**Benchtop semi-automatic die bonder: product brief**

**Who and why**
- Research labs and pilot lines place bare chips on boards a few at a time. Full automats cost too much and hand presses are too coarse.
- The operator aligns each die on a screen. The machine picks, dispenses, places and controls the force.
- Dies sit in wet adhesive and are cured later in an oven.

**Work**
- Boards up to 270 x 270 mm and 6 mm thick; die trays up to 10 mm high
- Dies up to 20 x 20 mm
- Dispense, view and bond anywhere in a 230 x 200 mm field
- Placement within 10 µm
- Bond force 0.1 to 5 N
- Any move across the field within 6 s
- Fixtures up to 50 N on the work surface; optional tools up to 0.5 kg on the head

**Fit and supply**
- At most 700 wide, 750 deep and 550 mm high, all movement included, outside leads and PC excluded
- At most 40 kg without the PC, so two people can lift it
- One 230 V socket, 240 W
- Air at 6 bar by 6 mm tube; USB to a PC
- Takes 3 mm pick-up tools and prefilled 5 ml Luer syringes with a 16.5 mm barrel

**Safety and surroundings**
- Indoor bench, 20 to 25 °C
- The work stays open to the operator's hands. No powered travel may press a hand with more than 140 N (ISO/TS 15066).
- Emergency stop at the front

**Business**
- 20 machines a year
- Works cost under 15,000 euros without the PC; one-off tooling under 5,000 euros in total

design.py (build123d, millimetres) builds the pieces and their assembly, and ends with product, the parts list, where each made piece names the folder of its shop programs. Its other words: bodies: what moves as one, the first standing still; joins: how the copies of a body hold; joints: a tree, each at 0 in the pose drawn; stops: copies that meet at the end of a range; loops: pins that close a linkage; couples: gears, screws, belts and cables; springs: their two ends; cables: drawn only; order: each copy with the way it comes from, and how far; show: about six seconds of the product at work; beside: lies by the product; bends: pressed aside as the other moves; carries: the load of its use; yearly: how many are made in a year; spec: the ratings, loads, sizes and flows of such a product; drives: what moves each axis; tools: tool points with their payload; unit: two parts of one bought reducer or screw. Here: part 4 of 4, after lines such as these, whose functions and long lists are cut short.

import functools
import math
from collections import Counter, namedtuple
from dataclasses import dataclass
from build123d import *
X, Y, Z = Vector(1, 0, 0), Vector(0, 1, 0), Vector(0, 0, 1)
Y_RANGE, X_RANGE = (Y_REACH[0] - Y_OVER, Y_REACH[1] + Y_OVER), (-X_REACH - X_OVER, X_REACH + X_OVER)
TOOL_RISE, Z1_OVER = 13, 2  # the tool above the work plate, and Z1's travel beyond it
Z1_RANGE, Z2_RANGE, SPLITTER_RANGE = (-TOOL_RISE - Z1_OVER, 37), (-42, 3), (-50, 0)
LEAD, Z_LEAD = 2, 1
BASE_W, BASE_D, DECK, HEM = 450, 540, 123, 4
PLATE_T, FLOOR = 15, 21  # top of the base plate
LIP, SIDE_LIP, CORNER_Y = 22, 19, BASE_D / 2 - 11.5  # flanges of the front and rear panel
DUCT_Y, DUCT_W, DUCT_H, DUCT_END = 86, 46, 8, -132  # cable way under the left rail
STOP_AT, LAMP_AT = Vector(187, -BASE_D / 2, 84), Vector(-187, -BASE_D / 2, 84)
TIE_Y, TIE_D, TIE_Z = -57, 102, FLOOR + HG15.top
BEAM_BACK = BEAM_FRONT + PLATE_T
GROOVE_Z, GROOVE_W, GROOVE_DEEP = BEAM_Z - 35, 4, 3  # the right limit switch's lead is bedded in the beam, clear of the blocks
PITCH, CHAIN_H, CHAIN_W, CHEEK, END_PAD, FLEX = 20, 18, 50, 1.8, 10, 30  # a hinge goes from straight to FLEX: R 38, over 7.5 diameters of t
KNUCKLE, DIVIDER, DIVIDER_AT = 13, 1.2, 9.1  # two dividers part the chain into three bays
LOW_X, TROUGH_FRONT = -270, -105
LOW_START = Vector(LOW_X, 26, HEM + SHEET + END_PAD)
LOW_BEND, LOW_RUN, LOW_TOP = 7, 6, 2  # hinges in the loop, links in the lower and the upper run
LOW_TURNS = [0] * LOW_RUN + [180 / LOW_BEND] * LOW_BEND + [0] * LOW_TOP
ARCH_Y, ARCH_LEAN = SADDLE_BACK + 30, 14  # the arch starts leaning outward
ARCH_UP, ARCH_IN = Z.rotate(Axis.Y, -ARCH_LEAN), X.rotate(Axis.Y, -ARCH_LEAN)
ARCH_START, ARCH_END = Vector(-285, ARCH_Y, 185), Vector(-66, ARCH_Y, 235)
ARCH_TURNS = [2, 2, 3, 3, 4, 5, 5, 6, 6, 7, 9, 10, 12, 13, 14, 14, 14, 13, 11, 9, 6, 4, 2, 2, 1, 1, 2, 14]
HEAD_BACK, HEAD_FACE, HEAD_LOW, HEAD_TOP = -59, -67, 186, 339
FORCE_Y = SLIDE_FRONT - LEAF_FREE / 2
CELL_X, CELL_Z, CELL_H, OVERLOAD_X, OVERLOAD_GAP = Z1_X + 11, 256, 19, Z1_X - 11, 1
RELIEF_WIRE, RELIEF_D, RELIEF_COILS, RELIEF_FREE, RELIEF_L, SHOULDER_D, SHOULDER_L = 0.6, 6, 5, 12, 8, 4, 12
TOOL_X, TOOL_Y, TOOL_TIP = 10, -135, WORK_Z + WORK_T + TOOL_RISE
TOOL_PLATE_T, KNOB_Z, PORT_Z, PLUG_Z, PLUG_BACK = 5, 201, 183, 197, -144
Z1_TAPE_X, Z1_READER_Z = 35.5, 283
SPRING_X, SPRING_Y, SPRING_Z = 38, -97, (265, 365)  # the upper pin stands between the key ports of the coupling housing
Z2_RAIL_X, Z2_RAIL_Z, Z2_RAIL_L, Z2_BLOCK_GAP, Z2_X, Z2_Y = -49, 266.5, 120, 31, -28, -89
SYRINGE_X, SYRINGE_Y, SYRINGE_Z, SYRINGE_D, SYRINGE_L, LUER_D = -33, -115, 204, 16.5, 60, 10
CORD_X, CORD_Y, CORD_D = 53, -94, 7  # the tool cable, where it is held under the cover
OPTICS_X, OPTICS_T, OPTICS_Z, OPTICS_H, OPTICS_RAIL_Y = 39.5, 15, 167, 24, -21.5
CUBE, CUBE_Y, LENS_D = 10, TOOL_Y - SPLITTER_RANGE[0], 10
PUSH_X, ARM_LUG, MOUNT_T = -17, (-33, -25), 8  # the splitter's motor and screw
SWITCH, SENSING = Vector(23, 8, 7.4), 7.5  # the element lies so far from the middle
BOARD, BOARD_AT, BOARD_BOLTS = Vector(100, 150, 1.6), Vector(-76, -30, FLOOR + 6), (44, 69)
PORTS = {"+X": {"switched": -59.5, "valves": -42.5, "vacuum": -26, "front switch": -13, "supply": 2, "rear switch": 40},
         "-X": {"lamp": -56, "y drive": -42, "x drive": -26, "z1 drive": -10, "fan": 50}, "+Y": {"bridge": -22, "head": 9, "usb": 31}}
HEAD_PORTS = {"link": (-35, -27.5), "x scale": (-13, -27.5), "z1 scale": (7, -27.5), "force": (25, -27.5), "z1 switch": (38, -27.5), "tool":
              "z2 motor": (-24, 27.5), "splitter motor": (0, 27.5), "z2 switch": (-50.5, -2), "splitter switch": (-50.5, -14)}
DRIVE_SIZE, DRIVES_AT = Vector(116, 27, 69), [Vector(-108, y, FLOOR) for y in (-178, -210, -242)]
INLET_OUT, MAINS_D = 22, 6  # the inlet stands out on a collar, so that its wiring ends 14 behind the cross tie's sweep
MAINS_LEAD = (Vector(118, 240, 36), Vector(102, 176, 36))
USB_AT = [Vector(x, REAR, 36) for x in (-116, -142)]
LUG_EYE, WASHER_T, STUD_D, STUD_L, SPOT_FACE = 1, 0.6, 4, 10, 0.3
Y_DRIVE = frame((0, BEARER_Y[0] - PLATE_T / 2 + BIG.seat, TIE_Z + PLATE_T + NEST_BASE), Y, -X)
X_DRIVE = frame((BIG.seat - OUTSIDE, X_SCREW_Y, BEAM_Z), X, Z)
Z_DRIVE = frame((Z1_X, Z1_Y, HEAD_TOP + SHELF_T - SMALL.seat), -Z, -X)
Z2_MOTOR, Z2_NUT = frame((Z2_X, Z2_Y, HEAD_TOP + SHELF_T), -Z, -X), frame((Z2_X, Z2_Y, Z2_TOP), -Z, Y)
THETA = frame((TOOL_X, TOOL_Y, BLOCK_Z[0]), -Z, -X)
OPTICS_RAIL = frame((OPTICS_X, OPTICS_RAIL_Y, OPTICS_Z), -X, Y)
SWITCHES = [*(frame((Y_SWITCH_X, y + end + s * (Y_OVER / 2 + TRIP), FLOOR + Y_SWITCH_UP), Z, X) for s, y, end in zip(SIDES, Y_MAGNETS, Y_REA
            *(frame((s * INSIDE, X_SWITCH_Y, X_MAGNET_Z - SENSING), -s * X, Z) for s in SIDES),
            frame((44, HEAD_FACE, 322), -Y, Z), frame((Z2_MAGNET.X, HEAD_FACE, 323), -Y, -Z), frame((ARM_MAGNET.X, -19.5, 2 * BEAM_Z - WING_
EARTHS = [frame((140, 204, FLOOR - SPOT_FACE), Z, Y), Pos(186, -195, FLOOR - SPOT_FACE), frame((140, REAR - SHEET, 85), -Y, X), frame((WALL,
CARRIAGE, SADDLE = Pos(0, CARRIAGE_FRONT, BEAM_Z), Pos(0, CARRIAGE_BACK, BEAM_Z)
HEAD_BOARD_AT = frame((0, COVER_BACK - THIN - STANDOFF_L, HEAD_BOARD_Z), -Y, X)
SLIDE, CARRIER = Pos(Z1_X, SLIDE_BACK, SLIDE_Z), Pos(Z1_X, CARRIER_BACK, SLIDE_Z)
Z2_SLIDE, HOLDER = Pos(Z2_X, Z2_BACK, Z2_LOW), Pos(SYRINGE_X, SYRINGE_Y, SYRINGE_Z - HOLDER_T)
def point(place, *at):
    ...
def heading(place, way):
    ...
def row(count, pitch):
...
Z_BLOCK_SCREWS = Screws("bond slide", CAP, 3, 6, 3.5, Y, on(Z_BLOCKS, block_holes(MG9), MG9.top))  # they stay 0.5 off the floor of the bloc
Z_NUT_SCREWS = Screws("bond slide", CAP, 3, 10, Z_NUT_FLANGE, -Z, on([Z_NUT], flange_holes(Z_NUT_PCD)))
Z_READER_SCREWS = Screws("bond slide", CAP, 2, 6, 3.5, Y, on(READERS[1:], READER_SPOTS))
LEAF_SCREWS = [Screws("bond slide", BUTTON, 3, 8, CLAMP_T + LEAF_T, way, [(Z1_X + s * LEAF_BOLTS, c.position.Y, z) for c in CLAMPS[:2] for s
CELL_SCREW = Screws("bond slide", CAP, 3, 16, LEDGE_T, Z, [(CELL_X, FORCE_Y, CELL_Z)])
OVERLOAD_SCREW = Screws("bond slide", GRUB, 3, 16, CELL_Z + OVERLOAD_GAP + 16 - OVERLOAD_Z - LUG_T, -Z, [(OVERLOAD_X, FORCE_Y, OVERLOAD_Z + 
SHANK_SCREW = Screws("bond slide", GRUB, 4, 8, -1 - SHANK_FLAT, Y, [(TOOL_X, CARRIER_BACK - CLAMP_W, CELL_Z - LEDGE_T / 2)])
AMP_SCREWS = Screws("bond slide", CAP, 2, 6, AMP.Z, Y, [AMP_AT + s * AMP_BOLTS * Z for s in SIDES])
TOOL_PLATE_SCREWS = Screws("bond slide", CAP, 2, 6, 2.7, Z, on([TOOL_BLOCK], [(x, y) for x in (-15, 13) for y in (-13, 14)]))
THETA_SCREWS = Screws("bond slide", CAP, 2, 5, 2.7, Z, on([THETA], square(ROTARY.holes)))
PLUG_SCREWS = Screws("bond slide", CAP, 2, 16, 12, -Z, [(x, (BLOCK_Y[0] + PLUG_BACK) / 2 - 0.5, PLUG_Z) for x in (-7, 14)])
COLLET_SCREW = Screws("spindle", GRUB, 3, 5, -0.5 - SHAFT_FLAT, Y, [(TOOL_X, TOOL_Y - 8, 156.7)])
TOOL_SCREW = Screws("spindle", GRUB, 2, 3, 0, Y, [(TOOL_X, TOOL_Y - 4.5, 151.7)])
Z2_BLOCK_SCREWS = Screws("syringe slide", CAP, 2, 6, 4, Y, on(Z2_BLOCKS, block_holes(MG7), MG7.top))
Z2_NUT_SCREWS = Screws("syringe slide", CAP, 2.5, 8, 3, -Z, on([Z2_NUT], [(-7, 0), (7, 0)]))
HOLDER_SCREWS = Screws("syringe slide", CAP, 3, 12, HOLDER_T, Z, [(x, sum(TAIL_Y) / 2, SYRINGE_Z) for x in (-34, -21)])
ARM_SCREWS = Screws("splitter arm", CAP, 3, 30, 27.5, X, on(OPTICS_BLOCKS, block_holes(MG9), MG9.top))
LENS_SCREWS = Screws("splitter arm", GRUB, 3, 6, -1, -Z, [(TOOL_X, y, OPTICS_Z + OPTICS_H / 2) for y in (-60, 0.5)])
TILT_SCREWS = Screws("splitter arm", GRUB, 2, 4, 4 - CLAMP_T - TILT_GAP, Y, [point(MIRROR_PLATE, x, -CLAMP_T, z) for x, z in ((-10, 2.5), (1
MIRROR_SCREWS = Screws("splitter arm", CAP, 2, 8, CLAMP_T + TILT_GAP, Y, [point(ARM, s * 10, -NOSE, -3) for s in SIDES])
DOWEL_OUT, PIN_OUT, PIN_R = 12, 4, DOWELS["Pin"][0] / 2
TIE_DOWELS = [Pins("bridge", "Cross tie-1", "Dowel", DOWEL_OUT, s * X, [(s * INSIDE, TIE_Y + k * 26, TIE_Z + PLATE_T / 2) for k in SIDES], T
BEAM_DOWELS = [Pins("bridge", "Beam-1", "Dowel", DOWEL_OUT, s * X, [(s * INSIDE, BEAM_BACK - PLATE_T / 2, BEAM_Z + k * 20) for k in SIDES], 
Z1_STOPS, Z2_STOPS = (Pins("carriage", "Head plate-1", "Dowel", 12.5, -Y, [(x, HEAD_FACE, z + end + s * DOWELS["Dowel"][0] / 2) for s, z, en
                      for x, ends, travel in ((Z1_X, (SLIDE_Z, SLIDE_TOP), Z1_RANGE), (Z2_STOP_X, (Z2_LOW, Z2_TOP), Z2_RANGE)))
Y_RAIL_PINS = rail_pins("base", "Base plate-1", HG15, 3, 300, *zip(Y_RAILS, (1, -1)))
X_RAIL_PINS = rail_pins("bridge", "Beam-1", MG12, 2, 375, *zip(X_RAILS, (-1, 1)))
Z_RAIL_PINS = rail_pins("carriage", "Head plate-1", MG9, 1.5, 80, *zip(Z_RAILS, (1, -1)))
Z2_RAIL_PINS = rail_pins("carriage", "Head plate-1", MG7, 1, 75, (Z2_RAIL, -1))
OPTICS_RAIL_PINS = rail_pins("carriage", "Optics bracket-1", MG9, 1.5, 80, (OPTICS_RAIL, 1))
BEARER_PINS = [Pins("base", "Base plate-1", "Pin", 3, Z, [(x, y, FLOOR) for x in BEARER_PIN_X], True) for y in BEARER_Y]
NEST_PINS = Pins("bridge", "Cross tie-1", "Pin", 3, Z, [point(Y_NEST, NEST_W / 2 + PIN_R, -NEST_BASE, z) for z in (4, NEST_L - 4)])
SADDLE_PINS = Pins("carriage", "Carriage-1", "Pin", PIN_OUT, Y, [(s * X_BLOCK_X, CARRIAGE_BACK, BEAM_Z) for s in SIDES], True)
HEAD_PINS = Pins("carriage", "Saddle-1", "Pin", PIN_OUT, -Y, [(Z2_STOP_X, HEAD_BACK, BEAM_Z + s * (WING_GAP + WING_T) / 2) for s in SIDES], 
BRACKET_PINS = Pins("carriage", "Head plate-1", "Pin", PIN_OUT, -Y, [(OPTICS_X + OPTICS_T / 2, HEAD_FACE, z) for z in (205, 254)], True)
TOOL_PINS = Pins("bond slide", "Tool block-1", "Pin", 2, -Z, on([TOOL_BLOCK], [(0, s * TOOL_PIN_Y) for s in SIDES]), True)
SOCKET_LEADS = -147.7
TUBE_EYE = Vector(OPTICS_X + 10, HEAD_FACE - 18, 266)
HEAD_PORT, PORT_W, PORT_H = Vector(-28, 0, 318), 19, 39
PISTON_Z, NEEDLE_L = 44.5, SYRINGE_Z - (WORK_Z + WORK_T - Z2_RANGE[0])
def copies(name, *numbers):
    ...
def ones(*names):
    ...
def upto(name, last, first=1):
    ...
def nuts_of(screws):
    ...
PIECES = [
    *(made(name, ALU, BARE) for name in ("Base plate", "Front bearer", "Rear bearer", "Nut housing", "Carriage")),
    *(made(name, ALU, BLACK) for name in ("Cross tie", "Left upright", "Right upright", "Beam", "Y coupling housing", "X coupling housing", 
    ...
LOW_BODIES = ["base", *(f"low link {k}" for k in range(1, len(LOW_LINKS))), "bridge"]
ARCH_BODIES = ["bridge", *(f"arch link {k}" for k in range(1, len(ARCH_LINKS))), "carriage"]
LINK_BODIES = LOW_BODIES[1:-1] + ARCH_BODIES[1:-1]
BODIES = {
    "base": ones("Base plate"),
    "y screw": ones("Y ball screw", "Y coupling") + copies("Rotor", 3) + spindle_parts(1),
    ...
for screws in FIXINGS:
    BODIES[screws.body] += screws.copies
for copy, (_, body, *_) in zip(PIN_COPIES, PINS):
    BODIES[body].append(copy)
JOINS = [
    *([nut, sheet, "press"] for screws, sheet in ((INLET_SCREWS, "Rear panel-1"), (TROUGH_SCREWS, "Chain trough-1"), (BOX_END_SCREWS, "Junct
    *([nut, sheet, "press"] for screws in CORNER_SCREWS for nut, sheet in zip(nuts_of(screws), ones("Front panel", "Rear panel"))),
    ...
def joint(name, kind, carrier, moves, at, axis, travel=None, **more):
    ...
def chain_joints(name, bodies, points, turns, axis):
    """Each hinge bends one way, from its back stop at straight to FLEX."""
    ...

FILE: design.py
JOINTS = [
    joint("y", "slide", "base", "bridge", (0, TIE_Y, TIE_Z), Y, Y_RANGE),
    joint("x", "slide", "bridge", "carriage", CARRIAGE.position, X, X_RANGE),
    joint("z1", "slide", "carriage", "bond slide", SLIDE.position, Z, Z1_RANGE),
    joint("theta", "hinge", "bond slide", "spindle", THETA.position, Z, (-180, 180)),  # it turns without end; the controller keeps it to one turn
    joint("z2", "slide", "carriage", "syringe slide", Z2_SLIDE.position, Z, Z2_RANGE),
    joint("splitter", "slide", "carriage", "splitter arm", OPTICS_RAIL.position, Y, SPLITTER_RANGE, after={"z1": Z1_RANGE[1]}),
    joint("y motor", "hinge", "base", "y screw", Y_DRIVE.position, Y),
    joint("x motor", "hinge", "bridge", "x screw", X_DRIVE.position, X),
    joint("z1 motor", "hinge", "carriage", "z screw", Z_DRIVE.position, Z),
    joint("z2 motor", "hinge", "carriage", "syringe screw", Z2_MOTOR.position, Z),
    *chain_joints("low", LOW_BODIES, LOW_POINTS, LOW_TURNS, -X),
    *chain_joints("arch", ARCH_BODIES, ARCH_POINTS, ARCH_TURNS, Y),
]

BEND = 3.2  # of cables and tubes, in diameters
LEAD_BLACK, LEAD_GREY, TUBE = "black rubber", "#55575b plastic", "#26282a plastic"
EARTH_WIRE = "#7a9a2c plastic"
CORES = ("black rubber", "#8c1f24 plastic", "#1f3f7a plastic", "#b8b8b0 plastic")


def cable(d, finish, *way):
    """A way is a body's name followed by the corners that it carries; a list is a finished run through a chain."""
    through, corners = [], []
    for item in (*way, []):
        if isinstance(item, str):
            body = item
        elif not isinstance(item, list):
            corners.append((body, Vector(item)))
        else:
            ways = [(b - a).normalized() for (_, a), (_, b) in zip(corners, corners[1:])]
            through.append([*corners[0], ways[0]])
            for (carrier, corner), a, b in zip(corners[1:], ways, ways[1:]):
                back = BEND * d * math.tan(math.radians(a.get_angle(b)) / 2)
                through += [[carrier, corner - a * back, a], [carrier, corner + b * back, b]]
            through += [[*corners[-1], ways[-1]], *item]
            corners = []
    return {"d": d, "finish": finish, "through": [[carrier, list(at), list(ahead)] for carrier, at, ahead in through]}


def wires(count, d, apart, body, *corners):
    """Single cores side by side."""
    return [cable(d, finish, body, *(Vector(c) + apart * off for c in corners)) for off, finish in zip(row(count, d + 0.05), CORES)]

def lanes(middle, wide, **sizes):
    """Side by side in a bay of the chain, with even room between."""
    room = (wide - sum(sizes.values())) / len(sizes)
    edges = [middle - wide / 2 + sum(list(sizes.values())[:k]) + k * room for k in range(len(sizes))]
    return {name: edge + (d + room) / 2 for edge, (name, d) in zip(edges, sizes.items())}


# Each cable has 1 mm of room in its bay, and each tube 1.7. All are screened, continuous-flex types.
MIDDLE_BAY, SIDE_BAY = 2 * DIVIDER_AT - DIVIDER, CHAIN_W / 2 - 2 * CHEEK - 0.2 - DIVIDER_AT - DIVIDER / 2
SIDE_LANE = DIVIDER_AT + (DIVIDER + SIDE_BAY) / 2
LOW_LANES = lanes(-SIDE_LANE, SIDE_BAY, x_motor=5, bridge=4.5) | lanes(0, MIDDLE_BAY, camera=4, z1_motor=5, head=5) | lanes(SIDE_LANE, SIDE_BAY, vacuum=4, dispensing=4)
ARCH_LANES = {name: -lane for name, lane in LOW_LANES.items()}
TAIL, ON_FLOOR, IN_DUCT = PITCH + 7, FLOOR + 3.7, FLOOR - DUCT_H / 2
LOW_EXIT = LOW_POINTS[-1] + TAIL * Y


def along(bodies, links, lane):
    return [[body, point(link, PITCH / 2, lane, 0), heading(link, X)] for body, link in zip(bodies[1:-1], links)]


def to_bridge(name, turn_x, turn_z=ON_FLOOR):
    """From a corner on the base plate, under the left rail and through the lower chain."""
    lane = LOW_LANES[name]
    x, y = LOW_X - lane, DUCT_Y + lane
    return ((turn_x, y, turn_z), (DUCT_END - 20, y, ON_FLOOR), (DUCT_END - 35, y, IN_DUCT), (x, y, IN_DUCT), (x, LOW_START.Y + PITCH, LOW_START.Z),
            along(LOW_BODIES, LOW_LINKS, lane), "bridge", (x, LOW_EXIT.Y - 10, LOW_EXIT.Z))


def to_head(name, *turn):
    """On over the arch, to the corner under its end."""
    x, y = LOW_X - LOW_LANES[name], ARCH_Y + ARCH_LANES[name]
    tail = Vector(ARCH_START.X, y, ARCH_START.Z) - ARCH_UP * TAIL
    return (*to_bridge(name, *turn), (x, LOW_EXIT.Y + 2, LOW_EXIT.Z), tail - ARCH_UP * (tail.Z - LOW_EXIT.Z) / ARCH_UP.Z, tail,
            along(ARCH_BODIES, ARCH_LINKS, ARCH_LANES[name]), "carriage", (ARCH_END.X, y, ARCH_END.Z - TAIL + 5), (ARCH_END.X, y, HEAD_LOW))


def to_port(name, z):
    """Up behind the saddle and forward into the head cover."""
    y = ARCH_Y + ARCH_LANES[name]
    return (HEAD_PORT.X + 9, y, HEAD_LOW), (HEAD_PORT.X, y, z)


def plug(name, out=-3):
    """A plug on the controller's edge, or the corner so far in front of it."""
    edge, at = next((edge, places[name]) for edge, places in PORTS.items() if name in places)
    x, y = (at, BOARD.Y / 2 + out) if edge == "+Y" else ((BOARD.X / 2 + out) * (1 if edge == "+X" else -1), at)
    return BOARD_AT + Vector(x, y, 5)


def terminal(drive, x, up=0):
    return DRIVES_AT[drive] + Vector(x, -4.5, DRIVE_SIZE.Z + 6 + up)


def socket(name, out=0):
    """A plug on the head's board, or the corner so far in front of it."""
    return point(HEAD_BOARD_AT, *HEAD_PORTS[name], 9 + out)


def lug(earth, out=0):
    return point(EARTHS[earth], 14 + out, 0, WASHER_T + 2.5)


def lead(switch, out=0):
    """Where a switch's lead leaves its tail, or a corner so far behind it."""
    return point(SWITCHES[switch], -SWITCH.X / 2 - out, 0, 4)


SIGNALS, POWER, WINDINGS = row(3, 32)  # the terminal blocks of a drive
OVER_PLATE = HEAD_TOP + 7

CABLES = [
    # Supply and stop circuit
    cable(MAINS_D, LEAD_GREY, "base", *MAINS_LEAD),
    cable(2.5, EARTH_WIRE, "base", (140, 240, 33), (140, 228, 23.8), lug(0)),
    cable(2.5, EARTH_WIRE, "base", (150, 252, 54), (150, 252, 68), (170, 252, 76), (170, 264.9, 85), lug(2)),
    cable(2.5, EARTH_WIRE, "base", lug(1), lug(1, 12), (219.9, -200, 50), lug(3)),
    cable(2.5, EARTH_WIRE, "base", lug(1), lug(1, 18), (211, -CORNER_Y, 30), (211, -CORNER_Y, 44), lug(4, 7), lug(4)),
    cable(4, LEAD_GREY, "base", (66, -14, 35.5), (66, -46, 35.5), (22, -46, 33), plug("supply", 22), plug("supply")),
    cable(5, LEAD_GREY, "base", (104, -14, 36), (104, -60, 36), (135, -100, 36), (135, -148, 36), (143, -170, 104), (143, -248, 104), (143, -248, 80)),
    cable(4, LEAD_BLACK, "base", (180, -228, 92), (180, -205, 92), (135, -205, 98), (135, -240, 98), (135, -240, 80)),
    cable(4, LEAD_GREY, "base", (58, -248, 80), (58, -248, 110), terminal(2, POWER + 8, 14), terminal(2, POWER + 8)),
    *(cable(4, LEAD_GREY, "base", terminal(k + 1, POWER + x), terminal(k + 1, POWER + x, 14), terminal(k, POWER + x, 14), terminal(k, POWER + x)) for k, x in ((1, 0), (0, -8))),
    cable(4, LEAD_GREY, "base", (64, -240, 80), (64, -240, 98), (86, -160, 98), (104, -160, 44), (104, -122, 44), (60, -92, 36), plug("switched", 20), plug("switched")),
    # Base
    cable(5, LEAD_BLACK, "base", (-26.5, -201, 70), (-26.5, -178, 70), (-38, -178, 116), terminal(0, WINDINGS, 20), terminal(0, WINDINGS)),
    *(cable(3, LEAD_GREY, "base", plug(f"{axis} drive"), plug(f"{axis} drive", 14 + 4 * k), (-140 - 4 * k, -132, 32), (-140 - 4 * k, -132, 107 + k), terminal(k, SIGNALS - 4 * k, 11 + k), terminal(k, SIGNALS - 4 * k))
      for k, axis in enumerate(("y", "x", "z1"))),
    *wires(2, 1.4, Z, "base", plug("lamp"), plug("lamp", 9), (-135, -126, 32), (-187, -175, 84), LAMP_AT + 18 * Y),
    *wires(2, 1.4, (X + Z) * 0.8, "base", plug("fan"), plug("fan", 27), (-153, 236, 36), (-153, 236, 62), (-153, 253, 62)),
    cable(4, LEAD_BLACK, "base", plug("usb"), plug("usb", 75), USB_AT[0] - 55 * Y, USB_AT[0] - 14 * Y),
    cable(3, LEAD_GREY, "base", (113, -192, 62), (122, -156, 62), (122, -156, 30), (122, -100, 30), plug("valves", 50), plug("valves")),
    cable(2.5, LEAD_GREY, "base", (158, -173, 47), (158, -160, 47), (127, -138, 30), (127, -94, 30), plug("vacuum", 50), plug("vacuum")),
    cable(2, LEAD_GREY, "base", lead(0), lead(0, 8), (131, -100, 42), (131, -80, 26), plug("front switch", 50), plug("front switch")),
    cable(2, LEAD_GREY, "base", lead(1), lead(1, 8), (130.5, 200, 22.2), (20, 200, 22.2), plug("rear switch", 46), plug("rear switch")),
    cable(6, "#3b78c3 plastic", "base", (196, 258, 72), (196, 238, 72), (211, 238, ON_FLOOR), (211, -161, ON_FLOOR), (124, -161, 28), (124, -190, 29)),
    cable(4, TUBE, "base", (113, -184, 29), (113, -157, 33), (157, -157, 33), (157, -173, 33)),
    # Through the lower chain to the bridge
    cable(5, LEAD_BLACK, "base", terminal(1, WINDINGS), terminal(1, WINDINGS, 19), (-158, -143, 115), (-158, -143, ON_FLOOR), (-158, -10, ON_FLOOR), (-131, 40, ON_FLOOR), *to_bridge("x_motor", -131),
          (LOW_X - LOW_LANES["x_motor"], 14, LOW_EXIT.Z), (-268, 22, 138), (-268, -28, 138), (-268, -28, 210.5), (-302, -36, 210.5)),
    cable(4.5, LEAD_GREY, "base", plug("bridge"), *to_bridge("bridge", plug("bridge").X, 27), (LOW_X - LOW_LANES["bridge"], 12, LOW_EXIT.Z), (-261, 12, 133), (-260.5, -20, 133)),
    cable(3, LEAD_GREY, "bridge", (151, -50, 40), (128, -50, 40), (128, -50, 66), (100, -11, 65.7), (-170, -11, 65.7), (-185, -4.3, 65.7), (-205, -4.3, 56), (-236, -4.3, 56), (-236, -4.3, 96),
          (-236, 14, 125), (-254, 14, 140), (-251, -18, 140)),
    cable(2, LEAD_GREY, "bridge", (-223, -18, 206), (-220, -33, 205), (-250, -33, 205), (-264.3, -28.5, 203), (-264.3, -28.5, 184), (-259, -24, 168)),
    cable(2, LEAD_GREY, "bridge", (223, -18, 206), (223, BEAM_BACK - 1.8, GROOVE_Z), (-216, BEAM_BACK - 1.8, GROOVE_Z), (-222, -31, 204), (-250, -31, 204), (-265.4, -25.4, 203), (-265.4, -25.4, 184), (-259, -22, 160)),
    # Through both chains to the head
    cable(4, LEAD_BLACK, "base", USB_AT[1] - 14 * Y, USB_AT[1] - 55 * Y, (-134, 130, 33), *to_head("camera", -134, 29), (-50, 112, 167), (TOOL_X, 112, OPTICS_Z), "splitter arm", (TOOL_X, 80, OPTICS_Z), (TOOL_X, 70, OPTICS_Z)),
    cable(5, LEAD_BLACK, "base", terminal(2, WINDINGS), terminal(2, WINDINGS, 19), (-152.5, -150, 115), (-152.5, -150, ON_FLOOR), (-152.5, -14, ON_FLOOR), (-127, 58, 31), *to_head("z1_motor", -127, 31),
          *to_port("z1_motor", 324), (HEAD_PORT.X, -48, 324), (36, -50, 330), (38, -58, 409), (36, -75, 409)),
    cable(5, LEAD_GREY, "base", plug("head"), *to_head("head", plug("head").X, 31), *to_port("head", 316), (HEAD_PORT.X, -45, 316), socket("link", 1)),
    cable(4, TUBE, "base", (164, -173, 40), (164, -160, 40), (116, -146, ON_FLOOR), (116, -106, ON_FLOOR), (36, -64, ON_FLOOR), *to_head("vacuum", 36), *to_port("vacuum", 309), (HEAD_PORT.X, -38, 309),
          (TUBE_EYE.X, -45, OVER_PLATE), (TUBE_EYE.X, TUBE_EYE.Y, OVER_PLATE), (TUBE_EYE.X, TUBE_EYE.Y, 243), "bond slide", (14.5, -130.5, 222.7)),
    cable(4, TUBE, "base", (95, -184, 29), (95, -172, 29), (111, -158, ON_FLOOR), (111, -110, ON_FLOOR), (42, -68, ON_FLOOR), *to_head("dispensing", 42), *to_port("dispensing", 303), (HEAD_PORT.X, -41, 303),
          (-54, -55, 315), (-54, -60, 400), (-52, -120, 400), (-50, -124, 325), "syringe slide", (SYRINGE_X, SYRINGE_Y, 298), (SYRINGE_X, SYRINGE_Y, SYRINGE_Z + SYRINGE_L + 20)),
    # Head
    cable(CORD_D, LEAD_BLACK, "carriage", socket("tool"), (CORD_X, CORD_Y, socket("tool").Z), (CORD_X, CORD_Y, 276), (27, -149, 267), "bond slide", (0.5, -151, 231), (0.5, -151, 216)),
    cable(3, LEAD_GREY, "carriage", (-8, -37, 267.5), (-18, -37, 267.5), (-18, -14.5, 267.5), (-62, -14.5, 267.5), (-62, -14.5, 245), (-62, 5, 245), (-62, 5, 331), (HEAD_PORT.X, 5, 331), (HEAD_PORT.X, -38, 331),
          (-15, -44, 334), socket("x scale")),
    cable(3, LEAD_BLACK, "carriage", (Z2_X, -75, 375), (Z2_X, -58, 375), socket("z2 motor", 14), socket("z2 motor")),
    cable(3, LEAD_BLACK, "carriage", (PUSH_X - 10, 36, OPTICS_Z), (-39, 36, OPTICS_Z), (-39, 16, 182), (-23, 18, 240), (-23, 12, 327), (-23, -35, 327), (-8, -56, 356), socket("splitter motor", 14), socket("splitter motor")),
    cable(2, LEAD_GREY, "carriage", (48, -71, 313), (55.5, -71, 313), (55.5, -71, OVER_PLATE + 6), socket("z1 switch", 10), socket("z1 switch")),
    cable(2, LEAD_GREY, "carriage", lead(6), lead(6, 7), (-33.5, -1, 184), (-33.5, 12, 184), (-33.5, 12, 327), (-33.5, -37, 327), (-46, -50, 345), socket("splitter switch", 8), socket("splitter switch")),
    cable(2, LEAD_GREY, "carriage", (-35, -71, 332), (-50.5, -71, 332), (-50.5, -71, 360), socket("z2 switch", 10), socket("z2 switch")),
    cable(3, LEAD_GREY, "bond slide", (Z1_TAPE_X, -76, 293), (Z1_TAPE_X, -76, 302), "carriage", (42, -86, 322), (44, -76, 372), (36, -62, 368), socket("z1 scale", 12), socket("z1 scale")),
    cable(3, LEAD_GREY, "bond slide", (-9, -102.5, 218.5), (-9, -103, 228.5), (37, -103, 228.5), (37, -110, 262), (37, -110, 298), "carriage", (45, -112, 372), (45, -70, 380), socket("force", 12), socket("force")),
    *wires(4, 0.8, Y, "bond slide", (28.2, FORCE_Y, 266), (34, FORCE_Y, 266), (34, -106, 228), (14, -100, 220), (4, -100, 220)),
    *(core for x in (-3, 3) for core in wires(4, 0.9, X, "bond slide", (TOOL_X + x, -144.6, PLUG_Z - 2), (TOOL_X + x, -144.6, PLUG_Z))),
    *wires(2, 1, X, "bond slide", (TOOL_X + 1, -148.6, PORT_Z), (TOOL_X + 1, SOCKET_LEADS, PORT_Z + 4), (TOOL_X + 1, SOCKET_LEADS, PLUG_Z)),
    *wires(2, 1, X, "splitter arm", (19, CUBE_Y + 4, OPTICS_Z - 12.55), (22, 40, OPTICS_Z - 12.55)),
    *wires(2, 1, X, "splitter arm", (19, CUBE_Y + 4, OPTICS_Z + 8.05), (19, CUBE_Y + 13, OPTICS_Z + 8.05), (19, CUBE_Y + 17, OPTICS_Z + 12.55), (22, 40, OPTICS_Z + 12.55)),
    cable(1.5, LEAD_BLACK, "splitter arm", (23, 35, OPTICS_Z), (29.5, 35, OPTICS_Z), (29.5, 55, OPTICS_Z), (24.5, 55, OPTICS_Z)),
]


def put(names, way, travel=40, **more):
    return {"put": names, "from": list(way), "travel": travel, **more}


def each(names, way, travel=40):
    return [put([name], way, travel) for name in names]


def drive_in(*sets):
    return [put(s.copies, -s.way, s.length + 5) for s in sets]


def group(name, first, *steps):
    return {"group": name, "steps": [{"put": first}, *steps]}


def bearing(name, n, way):
    return put([f"{name} inner-{n}", f"{name} outer-{n}"], way, 35)


def nut_on_screw(axis, n, way, screws):
    return group(f"{axis} screw", copies("Nut housing", n), put(ones(f"{axis} ball screw", f"{axis} ball nut"), -way, 320), *drive_in(screws))


def fixed_end(name, numbers, lock, way):
    return [*(bearing(name, n, way) for n in numbers), put([lock], way, 25)]


def motor_end(axis, n, shim, way, mount, fix, *first):
    """Coupling and motor go into the housing on the bench; the hubs are clamped last, through its ports."""
    return [put([shim], way, 25),
            group(f"{axis} motor", ones(f"{axis} coupling housing"), *first, put(ones(f"{axis} coupling"), way), put([f"Motor-{n}", f"Rotor-{n}"], way, 30), *drive_in(fix)),
            put([f"@{axis} motor"], way, 25), *drive_in(mount)]


def press_in(*sets):
    return [put(pins.copies, pins.way, pins.length + 2) for pins in sets]


def floating_end(n, way, screws):
    """It is pressed on before the motor is fitted, with the anvil on the screw's other end."""
    return [bearing("Floating bearing", n, way), put(copies("Circlip", n), way, 10), put(copies("Bearing cap", n), way, 10), *drive_in(screws)]


def earthed(n, way):
    """A flush stud is pressed into a sheet from outside, and takes its washer, lug and nut."""
    return [put(copies("Earth stud", n), -way, 12), *each([f"Toothed washer-{n + 2}", f"Earth lug-{n + 2}", f"Earth nut-{n}"], way, 12)]


def laid_in(first, last):
    return [{"put": upto("Chain link", last, first)[k::2], "in_place": "threaded"} for k in (0, 1)]


ORDER = [
    {"put": ones("Base plate")}, put(upto("Foot", 4), -Z, 20), *press_in(Y_RAIL_PINS, *BEARER_PINS),
    put(upto("Y rail", 2), Z), *drive_in(Y_RAIL_SCREWS), put(copies("Y block", 1, 3), -Y, 110), put(copies("Y block", 2, 4), Y, 330),
    put(ones("Y scale", "Power supply", "Mains grip") + upto("Toothed washer", 2) + upto("Switch spacer", 2) + upto("Board spacer", 4), Z), put(ones("Controller board") + upto("Earth lug", 2) + upto("Limit switch", 2), Z),
    *drive_in(SUPPLY_SCREWS, EARTH_SCREWS, Y_SWITCH_SCREWS, BOARD_SCREWS),
    nut_on_screw("Y", 1, Y, Y_NUT_SCREWS),
    group("tie", ones("Cross tie"), *press_in(*TIE_DOWELS, NEST_PINS), put(ones("Y read head") + upto("Magnet", 2), -Z), put(["@Y screw"], Z), *drive_in(Y_READER_SCREWS, Y_NEST_SCREWS)),
    put(ones("Front bearer"), Z), *drive_in(BEARER_SCREWS[0]), put(copies("Y buffer", 1), Y, 8),
    {"put": ["@tie"], "path": [[0, 40, 0], [0, 0, 60]]}, *drive_in(Y_BLOCK_SCREWS),
    {"put": ones("Rear bearer"), "path": [[0, 0, BEARER_PINS[1].proud + 0.2], [0, 40, 0]]}, *drive_in(BEARER_SCREWS[1]), put(copies("Y buffer", 2), -Y, 20),
    *fixed_end("Thrust bearing", (1, 2), "Lock nut-1", -Y), *floating_end(1, Y, Y_CAP_SCREWS),
    *motor_end("Y", 3, "Bearing shim-1", -Y, Y_HOUSING_SCREWS, Y_MOTOR_SCREWS), put(copies("Motor plug", 3), -X, 10),
    put(upto("Stage bar", 2), Z), *drive_in(BAR_SCREWS), put(upto("Stage adjuster", 4), Z),
    put(upto("Stepper drive", 3) + ones("Safety relay", "Valve block", "Vacuum ejector"), Z, 100), *drive_in(DRIVE_SCREWS, RELAY_SCREWS, VALVE_SCREWS, EJECTOR_SCREWS),
    group("front", ones("Front panel"), *(put(nuts_of(s)[:1], s.way, 10) for s in CORNER_SCREWS), *earthed(3, -X),
          put(ones("Stop legend", "Lamp"), -Y), put(ones("Stop button"), -Y), put(ones("Stop contacts", "Lamp nut"), Y)),
    group("rear", ones("Rear panel"), *(put(nuts_of(s)[1:], s.way, 10) for s in CORNER_SCREWS), put(nuts_of(INLET_SCREWS) + ones("Fan"), -Y),
          put(ones("Inlet collar", "Air regulator") + upto("USB socket", 2), Y), put(ones("Mains inlet"), Y, 60), put(upto("Socket nut", 2), -Y), *drive_in(INLET_SCREWS, FAN_SCREWS, REGULATOR_SCREWS), *earthed(1, -Y)),
    group("trough", ones("Chain trough"), put(nuts_of(TROUGH_SCREWS), -Z, 10), *each(["Brush tape-1", "Left brush-1"], X)), group("skirt", ones("Side skirt"), *each(["Brush tape-2", "Right brush-1"], -X)),
    put(["@trough"], -X), put(["@skirt"], X), *drive_in(*SKIRT_SCREWS), put(["@rear"], Y, 60), *(put(s.copies[1:], -s.way, 13) for s in CORNER_SCREWS[:2]),

    nut_on_screw("X", 2, X, X_NUT_SCREWS),
    group("carriage", ones("Carriage"), *press_in(SADDLE_PINS), put(copies("Magnet", 3), -X, 5), put(copies("Magnet", 4), X, 5), put(["@X screw"], -Y), put(ones("Read head"), -Y), *drive_in(X_NEST_SCREWS, X_READER_SCREWS)),
    group("beam", ones("Beam"), *press_in(*BEAM_DOWELS, X_RAIL_PINS), put(upto("X rail", 2) + ones("X scale"), Y), *drive_in(X_RAIL_SCREWS),
          put(copies("X block", 1, 3), -X, 220), put(copies("X block", 2, 4), X, 220), put(["@carriage"], Y), *drive_in(X_BLOCK_SCREWS)),
    put(ones("Left upright"), -X), *drive_in(TIE_SCREWS[0]), put(copies("X buffer", 1), X), put(["@beam"], X, 50), *drive_in(BEAM_SCREWS[0]),
    put(ones("Right upright"), X), *drive_in(TIE_SCREWS[1], BEAM_SCREWS[1]), put(copies("X buffer", 2), -X),
    *fixed_end("Thrust bearing", (3, 4), "Lock nut-2", -X), *floating_end(2, X, X_CAP_SCREWS),
    *motor_end("X", 1, "Bearing shim-2", -X, X_HOUSING_SCREWS, X_MOTOR_SCREWS), put(ones("Motor plug"), -Z, 10),
    put(copies("Limit switch", 3, 4), Y, 20), *drive_in(*X_SWITCH_SCREWS), put(upto("Beam cover", 2), Y, 50), *drive_in(BEAM_COVER_SCREWS),
    group("deck", ones("Deck"), *earthed(2, -X)), {"put": ["@deck"], "path": [[0, 0, 3], [0, -BASE_D - 20, 0]]},
    put(["@front"], -Y, 60), *drive_in(*DECK_SCREWS, *CORNER_SCREWS[2:]), *(put(s.copies[:1], -s.way, 13) for s in CORNER_SCREWS[:2]),
    {"put": ones("Work plate"), "path": [[0, 0, 2], [0, -400, 0]]}, {"put": WORK_SCREWS.copies, "path": [[0, 0, 58], [0, -300, 0]]},
    group("saddle", ones("Saddle"), *press_in(HEAD_PINS), put(copies("Limit switch", 7), -Z), *drive_in(ARM_SWITCH_SCREW)), put(["@saddle"], Y, 70), *drive_in(SADDLE_SCREWS),

    group("slide", ones("Bond slide"), put(copies("Read head", 2) + copies("Magnet", 5), Y), put(ones("Spring pin"), X), *drive_in(Z_READER_SCREWS)),
    group("force unit", ones("Force carrier"), put(ones("Load cell"), Z), *drive_in(CELL_SCREW), put(ones("Head shank"), -Z), *drive_in(SHANK_SCREW)),
    group("syringe slide", ones("Syringe slide"), put(ones("Syringe nut"), Z), put(ones("Syringe holder"), -Z), put(copies("Magnet", 6), Y, 5), *drive_in(Z2_NUT_SCREWS, HOLDER_SCREWS)),
    group("shelf", ones("Motor shelf"), put(ones("Syringe motor", "Syringe lead screw"), Z, 100), *drive_in(Z2_MOTOR_SCREWS)),
    group("tool drive", ones("Tool plate"), put(ones("Theta motor", "Theta rotor"), Z), *drive_in(THETA_SCREWS)),
    group("tool head", ones("Tool block"), *press_in(TOOL_PINS), put(ones("Shaft seal"), -Z), put(["@tool drive"], -Z, 50), put(ones("Vacuum fitting", "Tool plug"), Z), put(ones("Tool socket"), -Y), *drive_in(TOOL_PLATE_SCREWS, PLUG_SCREWS)),
    group("mirror", ones("Mirror plate"), put(ones("Mirror"), Y), *drive_in(TILT_SCREWS)),
    group("arm", ones("Optics arm"), put(ones("Splitter cube") + copies("Magnet", 7), Z), put(copies("Ring light", 1), -Z), put(copies("Ring light", 2), Z),
          put(["@mirror"], -Y), put(ones("Lens"), Y, 120), *drive_in(MIRROR_SCREWS, LENS_SCREWS), put(ones("Camera"), Y)),
    group("optics", ones("Optics bracket"), *press_in(OPTICS_RAIL_PINS), put(copies("Head rail", 3), -X), *drive_in(OPTICS_RAIL_SCREWS), *each(copies("Head block", 5, 6), Y, 80), put(["@arm"], -X), *drive_in(ARM_SCREWS)),
    group("head", ones("Head plate"), *press_in(Z_RAIL_PINS, Z2_RAIL_PINS, BRACKET_PINS),
          put(upto("Head rail", 2) + ones("Syringe rail", "Z scale") + copies("Limit switch", 5, 6), -Y), *drive_in(Z_RAIL_SCREWS, Z2_RAIL_SCREWS, Z_SWITCH_SCREWS),
          put(copies("Head block", 1, 3) + copies("Syringe block", 1), Z, 120), put(copies("Head block", 2, 4) + copies("Syringe block", 2), Z, 90), *press_in(Z1_STOPS, Z2_STOPS), put(ones("Cord grip"), -Y),
          put(["@slide"], -Y), *drive_in(Z_BLOCK_SCREWS), put(ones("Z ball screw", "Z ball nut"), Z, 50), *drive_in(Z_NUT_SCREWS),
          put(["@force unit"], -Y), put(ones("Relief spring"), X, 20), put(ones("Shoulder screw", "Overload nut"), Z, 20), *drive_in(OVERLOAD_SCREW),
          put(copies("Leaf spring", 1), -Z, 50), put(copies("Clamp bar", 1, 2), -Z), put(copies("Leaf spring", 2), Z), put(copies("Clamp bar", 3, 4), Z), *drive_in(*LEAF_SCREWS),
          {"put": ones("Amplifier board"), "path": [[0, -1, 0], [0, 0, -40], [0, -80, 0]]}, *drive_in(AMP_SCREWS),
          put(["@syringe slide"], -Y, 60), *drive_in(Z2_BLOCK_SCREWS), put(["@shelf"], Z, 100), *drive_in(SHELF_SCREWS),
          *fixed_end("Z bearing", (1, 2), "Z lock nut-1", Z), *motor_end("Z", 2, "Z bearing shim-1", Z, Z_HOUSING_SCREWS, Z_MOTOR_SCREWS, put(copies("Spring pin", 2), X)),
          put(ones("Balance spring") + copies("Motor plug", 2), X), {"put": ["@optics"], "path": [[0, -PIN_OUT - 1, 0], [80, 0, 0]]}, *drive_in(BRACKET_SCREWS)),
    put(["@head"], -Y, 160), *drive_in(HEAD_SCREWS),
    {"put": ["@tool head"], "path": [[0, 0, -19.5], [0, -80, 0]]}, put(ones("Clamp knob"), X, 20),
    {"put": ones("Tool collet"), "path": [[0, 0, -6], [0, -40, 0]]}, {"put": ones("Vacuum tool"), "path": [[0, 0, -6], [0, -40, 0]]}, *drive_in(COLLET_SCREW, TOOL_SCREW),
    {"put": ones("Syringe barrel", "Adhesive", "Syringe piston", "Needle", "Syringe adapter"), "path": [[0, 0, 30], [0, -50, 0]]}, put(ones("Syringe screw"), -X, 20),

    group("splitter drive", ones("Splitter mount"), put(ones("Splitter motor", "Splitter screw"), Y, 60), *drive_in(SPLITTER_SCREWS)), put(["@splitter drive"], Y, 60), *drive_in(MOUNT_SCREWS),
    put(ones("Head stay"), Y, 10),
    group("back", ones("Head back"), put(ones("Port grommet") + upto("Standoff", 4), Y, 10), put(ones("Head board"), -Y), *drive_in(HEAD_BOARD_SCREWS)),
    put(["@back"], Y), *drive_in(HEAD_REAR_SCREWS, STAY_SCREW), put(ones("Head cover"), Z, 150), *drive_in(*COVER_SCREWS),

    put(ones("Chain pin end"), Z), *drive_in(TROUGH_SCREWS),
    group("box", ones("Junction box"), put(ones("Grommet"), Z, 10), put(nuts_of(BOX_END_SCREWS), Z, 10), put(nuts_of(ANCHOR_SCREWS[0]), -Y, 10), put(ones("Chain eye end"), -Z), put(ones("Chain anchor"), Y), *drive_in(BOX_END_SCREWS, ANCHOR_SCREWS[0])),
    put(["@box"], -X, 60), put(upto("Lid spacer", 2) + ones("Terminal strip"), -X, 60), *drive_in(BOX_STRIP_SCREWS), put(ones("Junction lid"), -X), *drive_in(LID_SCREWS),
    put(copies("Chain anchor", 2), Y), *drive_in(ANCHOR_SCREWS[1]), put(["Chain foot-1", "Chain eye end-2"], -X), *drive_in(*ARCH_SCREWS),
    *laid_in(1, len(LINK_BODIES)),
    put(ones("PC", "PC screen", "Keyboard", "Mouse"), Z),
]


def rolled(steps):
    """The bridge, so many double pitches back, with the loop of the lower chain rolled along under it."""
    first = LOW_RUN - steps
    return {"y": 2 * PITCH * steps, **{f"low {k + 1}": (first <= k < first + LOW_BEND) * 180 / LOW_BEND - LOW_TURNS[k] for k in range(len(LOW_TURNS) - 1) if k not in (LOW_RUN, LOW_RUN + 3)}}


def arched(x):
    """The carriage at x, with the arch spread over it; three hinges take up what is left."""
    turns = closed(ARCH_TURNS, ARCH_END + x * X)
    return {"x": x, **{f"arch {k + 1}": turns[k] - ARCH_TURNS[k] for k in range(len(turns) - 1) if k not in (8, 13, 18)}}


SHOW = [({**arched(-100), "z1": 20}, 0.7), ({"z1": 1 - TOOL_RISE}, 0.4), ({"z1": Z1_RANGE[1]}, 0.4), (arched(-30) | rolled(1), 0.35), (arched(45) | rolled(2), 0.35), (arched(120) | rolled(3), 0.35),
        ({"z2": Z2_RANGE[0] + 1}, 0.5), ({"z2": 0}, 0.4), ({**arched(120 + SYRINGE_X - TOOL_X), "splitter": SPLITTER_RANGE[0]}, 0.6), ({"theta": 45}, 0.4), ({"splitter": 0}, 0.4),
        ({"z1": 1 - TOOL_RISE}, 0.6), ({"z1": 0}, 0.3), (arched(50) | rolled(2), 0.25), (arched(25) | rolled(1), 0.25), ({**arched(0), "theta": 0, **rolled(0)}, 0.25)]

product = {
    "name": "Semi-automatic gantry die bonder",
    "yearly": 20,
    "pieces": {name: entry for entries in PIECES for name, entry in entries.items()},
    "bodies": BODIES,
    "joins": JOINS,
    "joints": JOINTS,
    "loops": [{"between": LOW_BODIES[-2:], "at": list(LOW_POINTS[-1]), "axis": list(X)}, {"between": ARCH_BODIES[-2:], "at": list(ARCH_POINTS[-1]), "axis": list(Y)}],
    "couples": [{"follows": f"{axis} motor", "drive": axis, "ratio": -360 / lead, "between": ones(*pair), "unit": True} for axis, lead, *pair in (
        ("y", LEAD, "Y ball screw", "Y ball nut"), ("x", LEAD, "X ball screw", "X ball nut"), ("z1", Z_LEAD, "Z ball screw", "Z ball nut"), ("z2", Z_LEAD, "Syringe lead screw", "Syringe nut"))],
    "stops": [{"joint": name, "at": at, "between": [mover, stop]} for name, travel, mover, stops in (
        ("y", Y_RANGE, "Cross tie-1", upto("Y buffer", 2)), ("x", X_RANGE, "Carriage-1", upto("X buffer", 2)), ("z1", Z1_RANGE, "Bond slide-1", Z1_STOPS.copies),
        ("z2", Z2_RANGE, "Syringe slide-1", Z2_STOPS.copies), ("splitter", SPLITTER_RANGE, "Splitter screw-1", ones("Splitter motor") * 2)) for at, stop in zip(travel, stops)],
    # The machine is open, so Y and X have small motors whose drives are limited to 85 N each: 120 N together on a diagonal, under the 140 N that a hand may meet.
    # They need about 40 N each. The controller lowers Z1 only while the other slides stand still.
    # At speed the motors give about 220 N in Y and X, 450 in Z1 and 55 in Z2. The load cell stops Z1 at 6 N. A microstep of theta is 0.005 degrees.
    "drives": [{"joint": name, "by": by, "rated": rated, "peak": peak, "speed": speed} for name, by, rated, peak, speed in (
        ("y", ["Motor-3", "Rotor-3"], 70, 85, 50), ("x", ones("Motor", "Rotor"), 70, 85, 50), ("z1", ["Motor-2", "Rotor-2"], 80, 100, 20), ("theta", ones("Theta motor", "Theta rotor"), 0.025, 0.05, 180),
        ("z2", ones("Syringe motor", "Syringe lead screw"), 20, 45, 20), ("splitter", ones("Splitter motor", "Splitter screw"), 12, 20, 50))],
    # The 0.5 kg is an allowance for optional tools; a die weighs under 2 g.
    "tools": [{"on": "Vacuum tool-1", "at": [TOOL_X, TOOL_Y, TOOL_TIP], "payload_kg": 0.5}, {"on": "Needle-1", "at": [SYRINGE_X, SYRINGE_Y, SYRINGE_Z - NEEDLE_L], "payload_kg": 0.02}],
    "springs": [{"copy": "Balance spring-1", "from": ["bond slide", [SPRING_X, SPRING_Y, SPRING_Z[0] + 1]], "to": ["carriage", [SPRING_X, SPRING_Y, SPRING_Z[1] - 1]]},
                {"copy": "Relief spring-1", "from": ["bond slide", [CELL_X, FORCE_Y, CELL_Z + CELL_H]], "to": ["bond slide", [CELL_X, FORCE_Y, CELL_Z + CELL_H + RELIEF_L]]}],
    # The brushes part round the cross tie's ends, with the screws and dowels inside them.
    "bends": [[f"{side} brush-1", part] for side, screws, dowels in zip(("Left", "Right"), TIE_SCREWS, TIE_DOWELS) for part in ("Cross tie-1", *screws.copies, *dowels.copies)],
    # Mains 230 V 4 A: inlet, fuse and switch, clamped mains lead to the power supply, earth wires to the base plate and rear panel, and from the base plate to the deck and front panel.
    # 24 V 10 A: power supply, by one lead to the controller (self-resetting fuse, 2 A) and by another to the safety relay.
    # 24 V 8 A switched: safety relay, by the daisy chain to the three drives and by the switched lead to the controller (self-resetting fuse, 2 A) for the dispensing valve and the head's drivers.
    # 5 V 1 A and 3.3 V 0.3 A: regulators on the controller and on the head board, for themselves, the read heads and the load cell's amplifier. USB 5 V 0.9 A: PC, for camera, focus and lights.
    # Stop button: two NC contacts, stop lead, safety relay; it cuts all drives and the dispensing air, and leaves the vacuum on. Nothing moves again until the PC commands it.
    # Y, X and Z1 motors (1 A) with their encoders: drives 1, 2 and 3, a motor cable each; the controller steps them by the step leads.
    # Head cable: both 24 V rails, an RS-485 pair with a TVS array at each plug, and a touch line that stops Z1; no winding, scale or analogue signal of the head runs in it.
    # Z2, splitter and theta motors (0.67, 0.5, 0.25 A): the head board's DRV8825 drivers, by a lead each; theta's is the tool cable, with its index and the tool socket's 24 V.
    # X and Z1 read heads (RS-422 with reference mark), force amplifier, Z and splitter switches: a screened lead and a keyed plug each on the head board.
    # Y read head (RS-422 with reference mark) and X switches: box strip, bridge cable. Y switches, vacuum sensor, valves, lamp and fan: a plug each on the controller.
    # Camera and controller: the rear USB sockets. Focusing cell and ring lights: the camera's outputs. No axis has a brake.
    # Air, 5 to 6 bar: regulator, valve block; its first station feeds the syringe at the pressure that the controller sets, its second the ejector.
    # Vacuum: ejector, tube, fitting, the sealed room in the tool block, hollow shaft, tool. The tool only comes down past the cube while the splitter's switch reports it withdrawn.
    "cables": CABLES,
    "order": ORDER,
    "show": [{"move": move, "seconds": seconds} for move, seconds in SHOW],
    "beside": ones("PC", "PC screen", "Keyboard", "Mouse"),
    "carries": [{"on": ["Work plate-1"], "newtons": 50}],
    "spec": {"grams": 35000, "volts": 230, "watts": 240, "loads": [{"on": "Vacuum tool-1", "newtons": 5, "way": list(Z), "at": [TOOL_X, TOOL_Y, TOOL_TIP]}]},
}
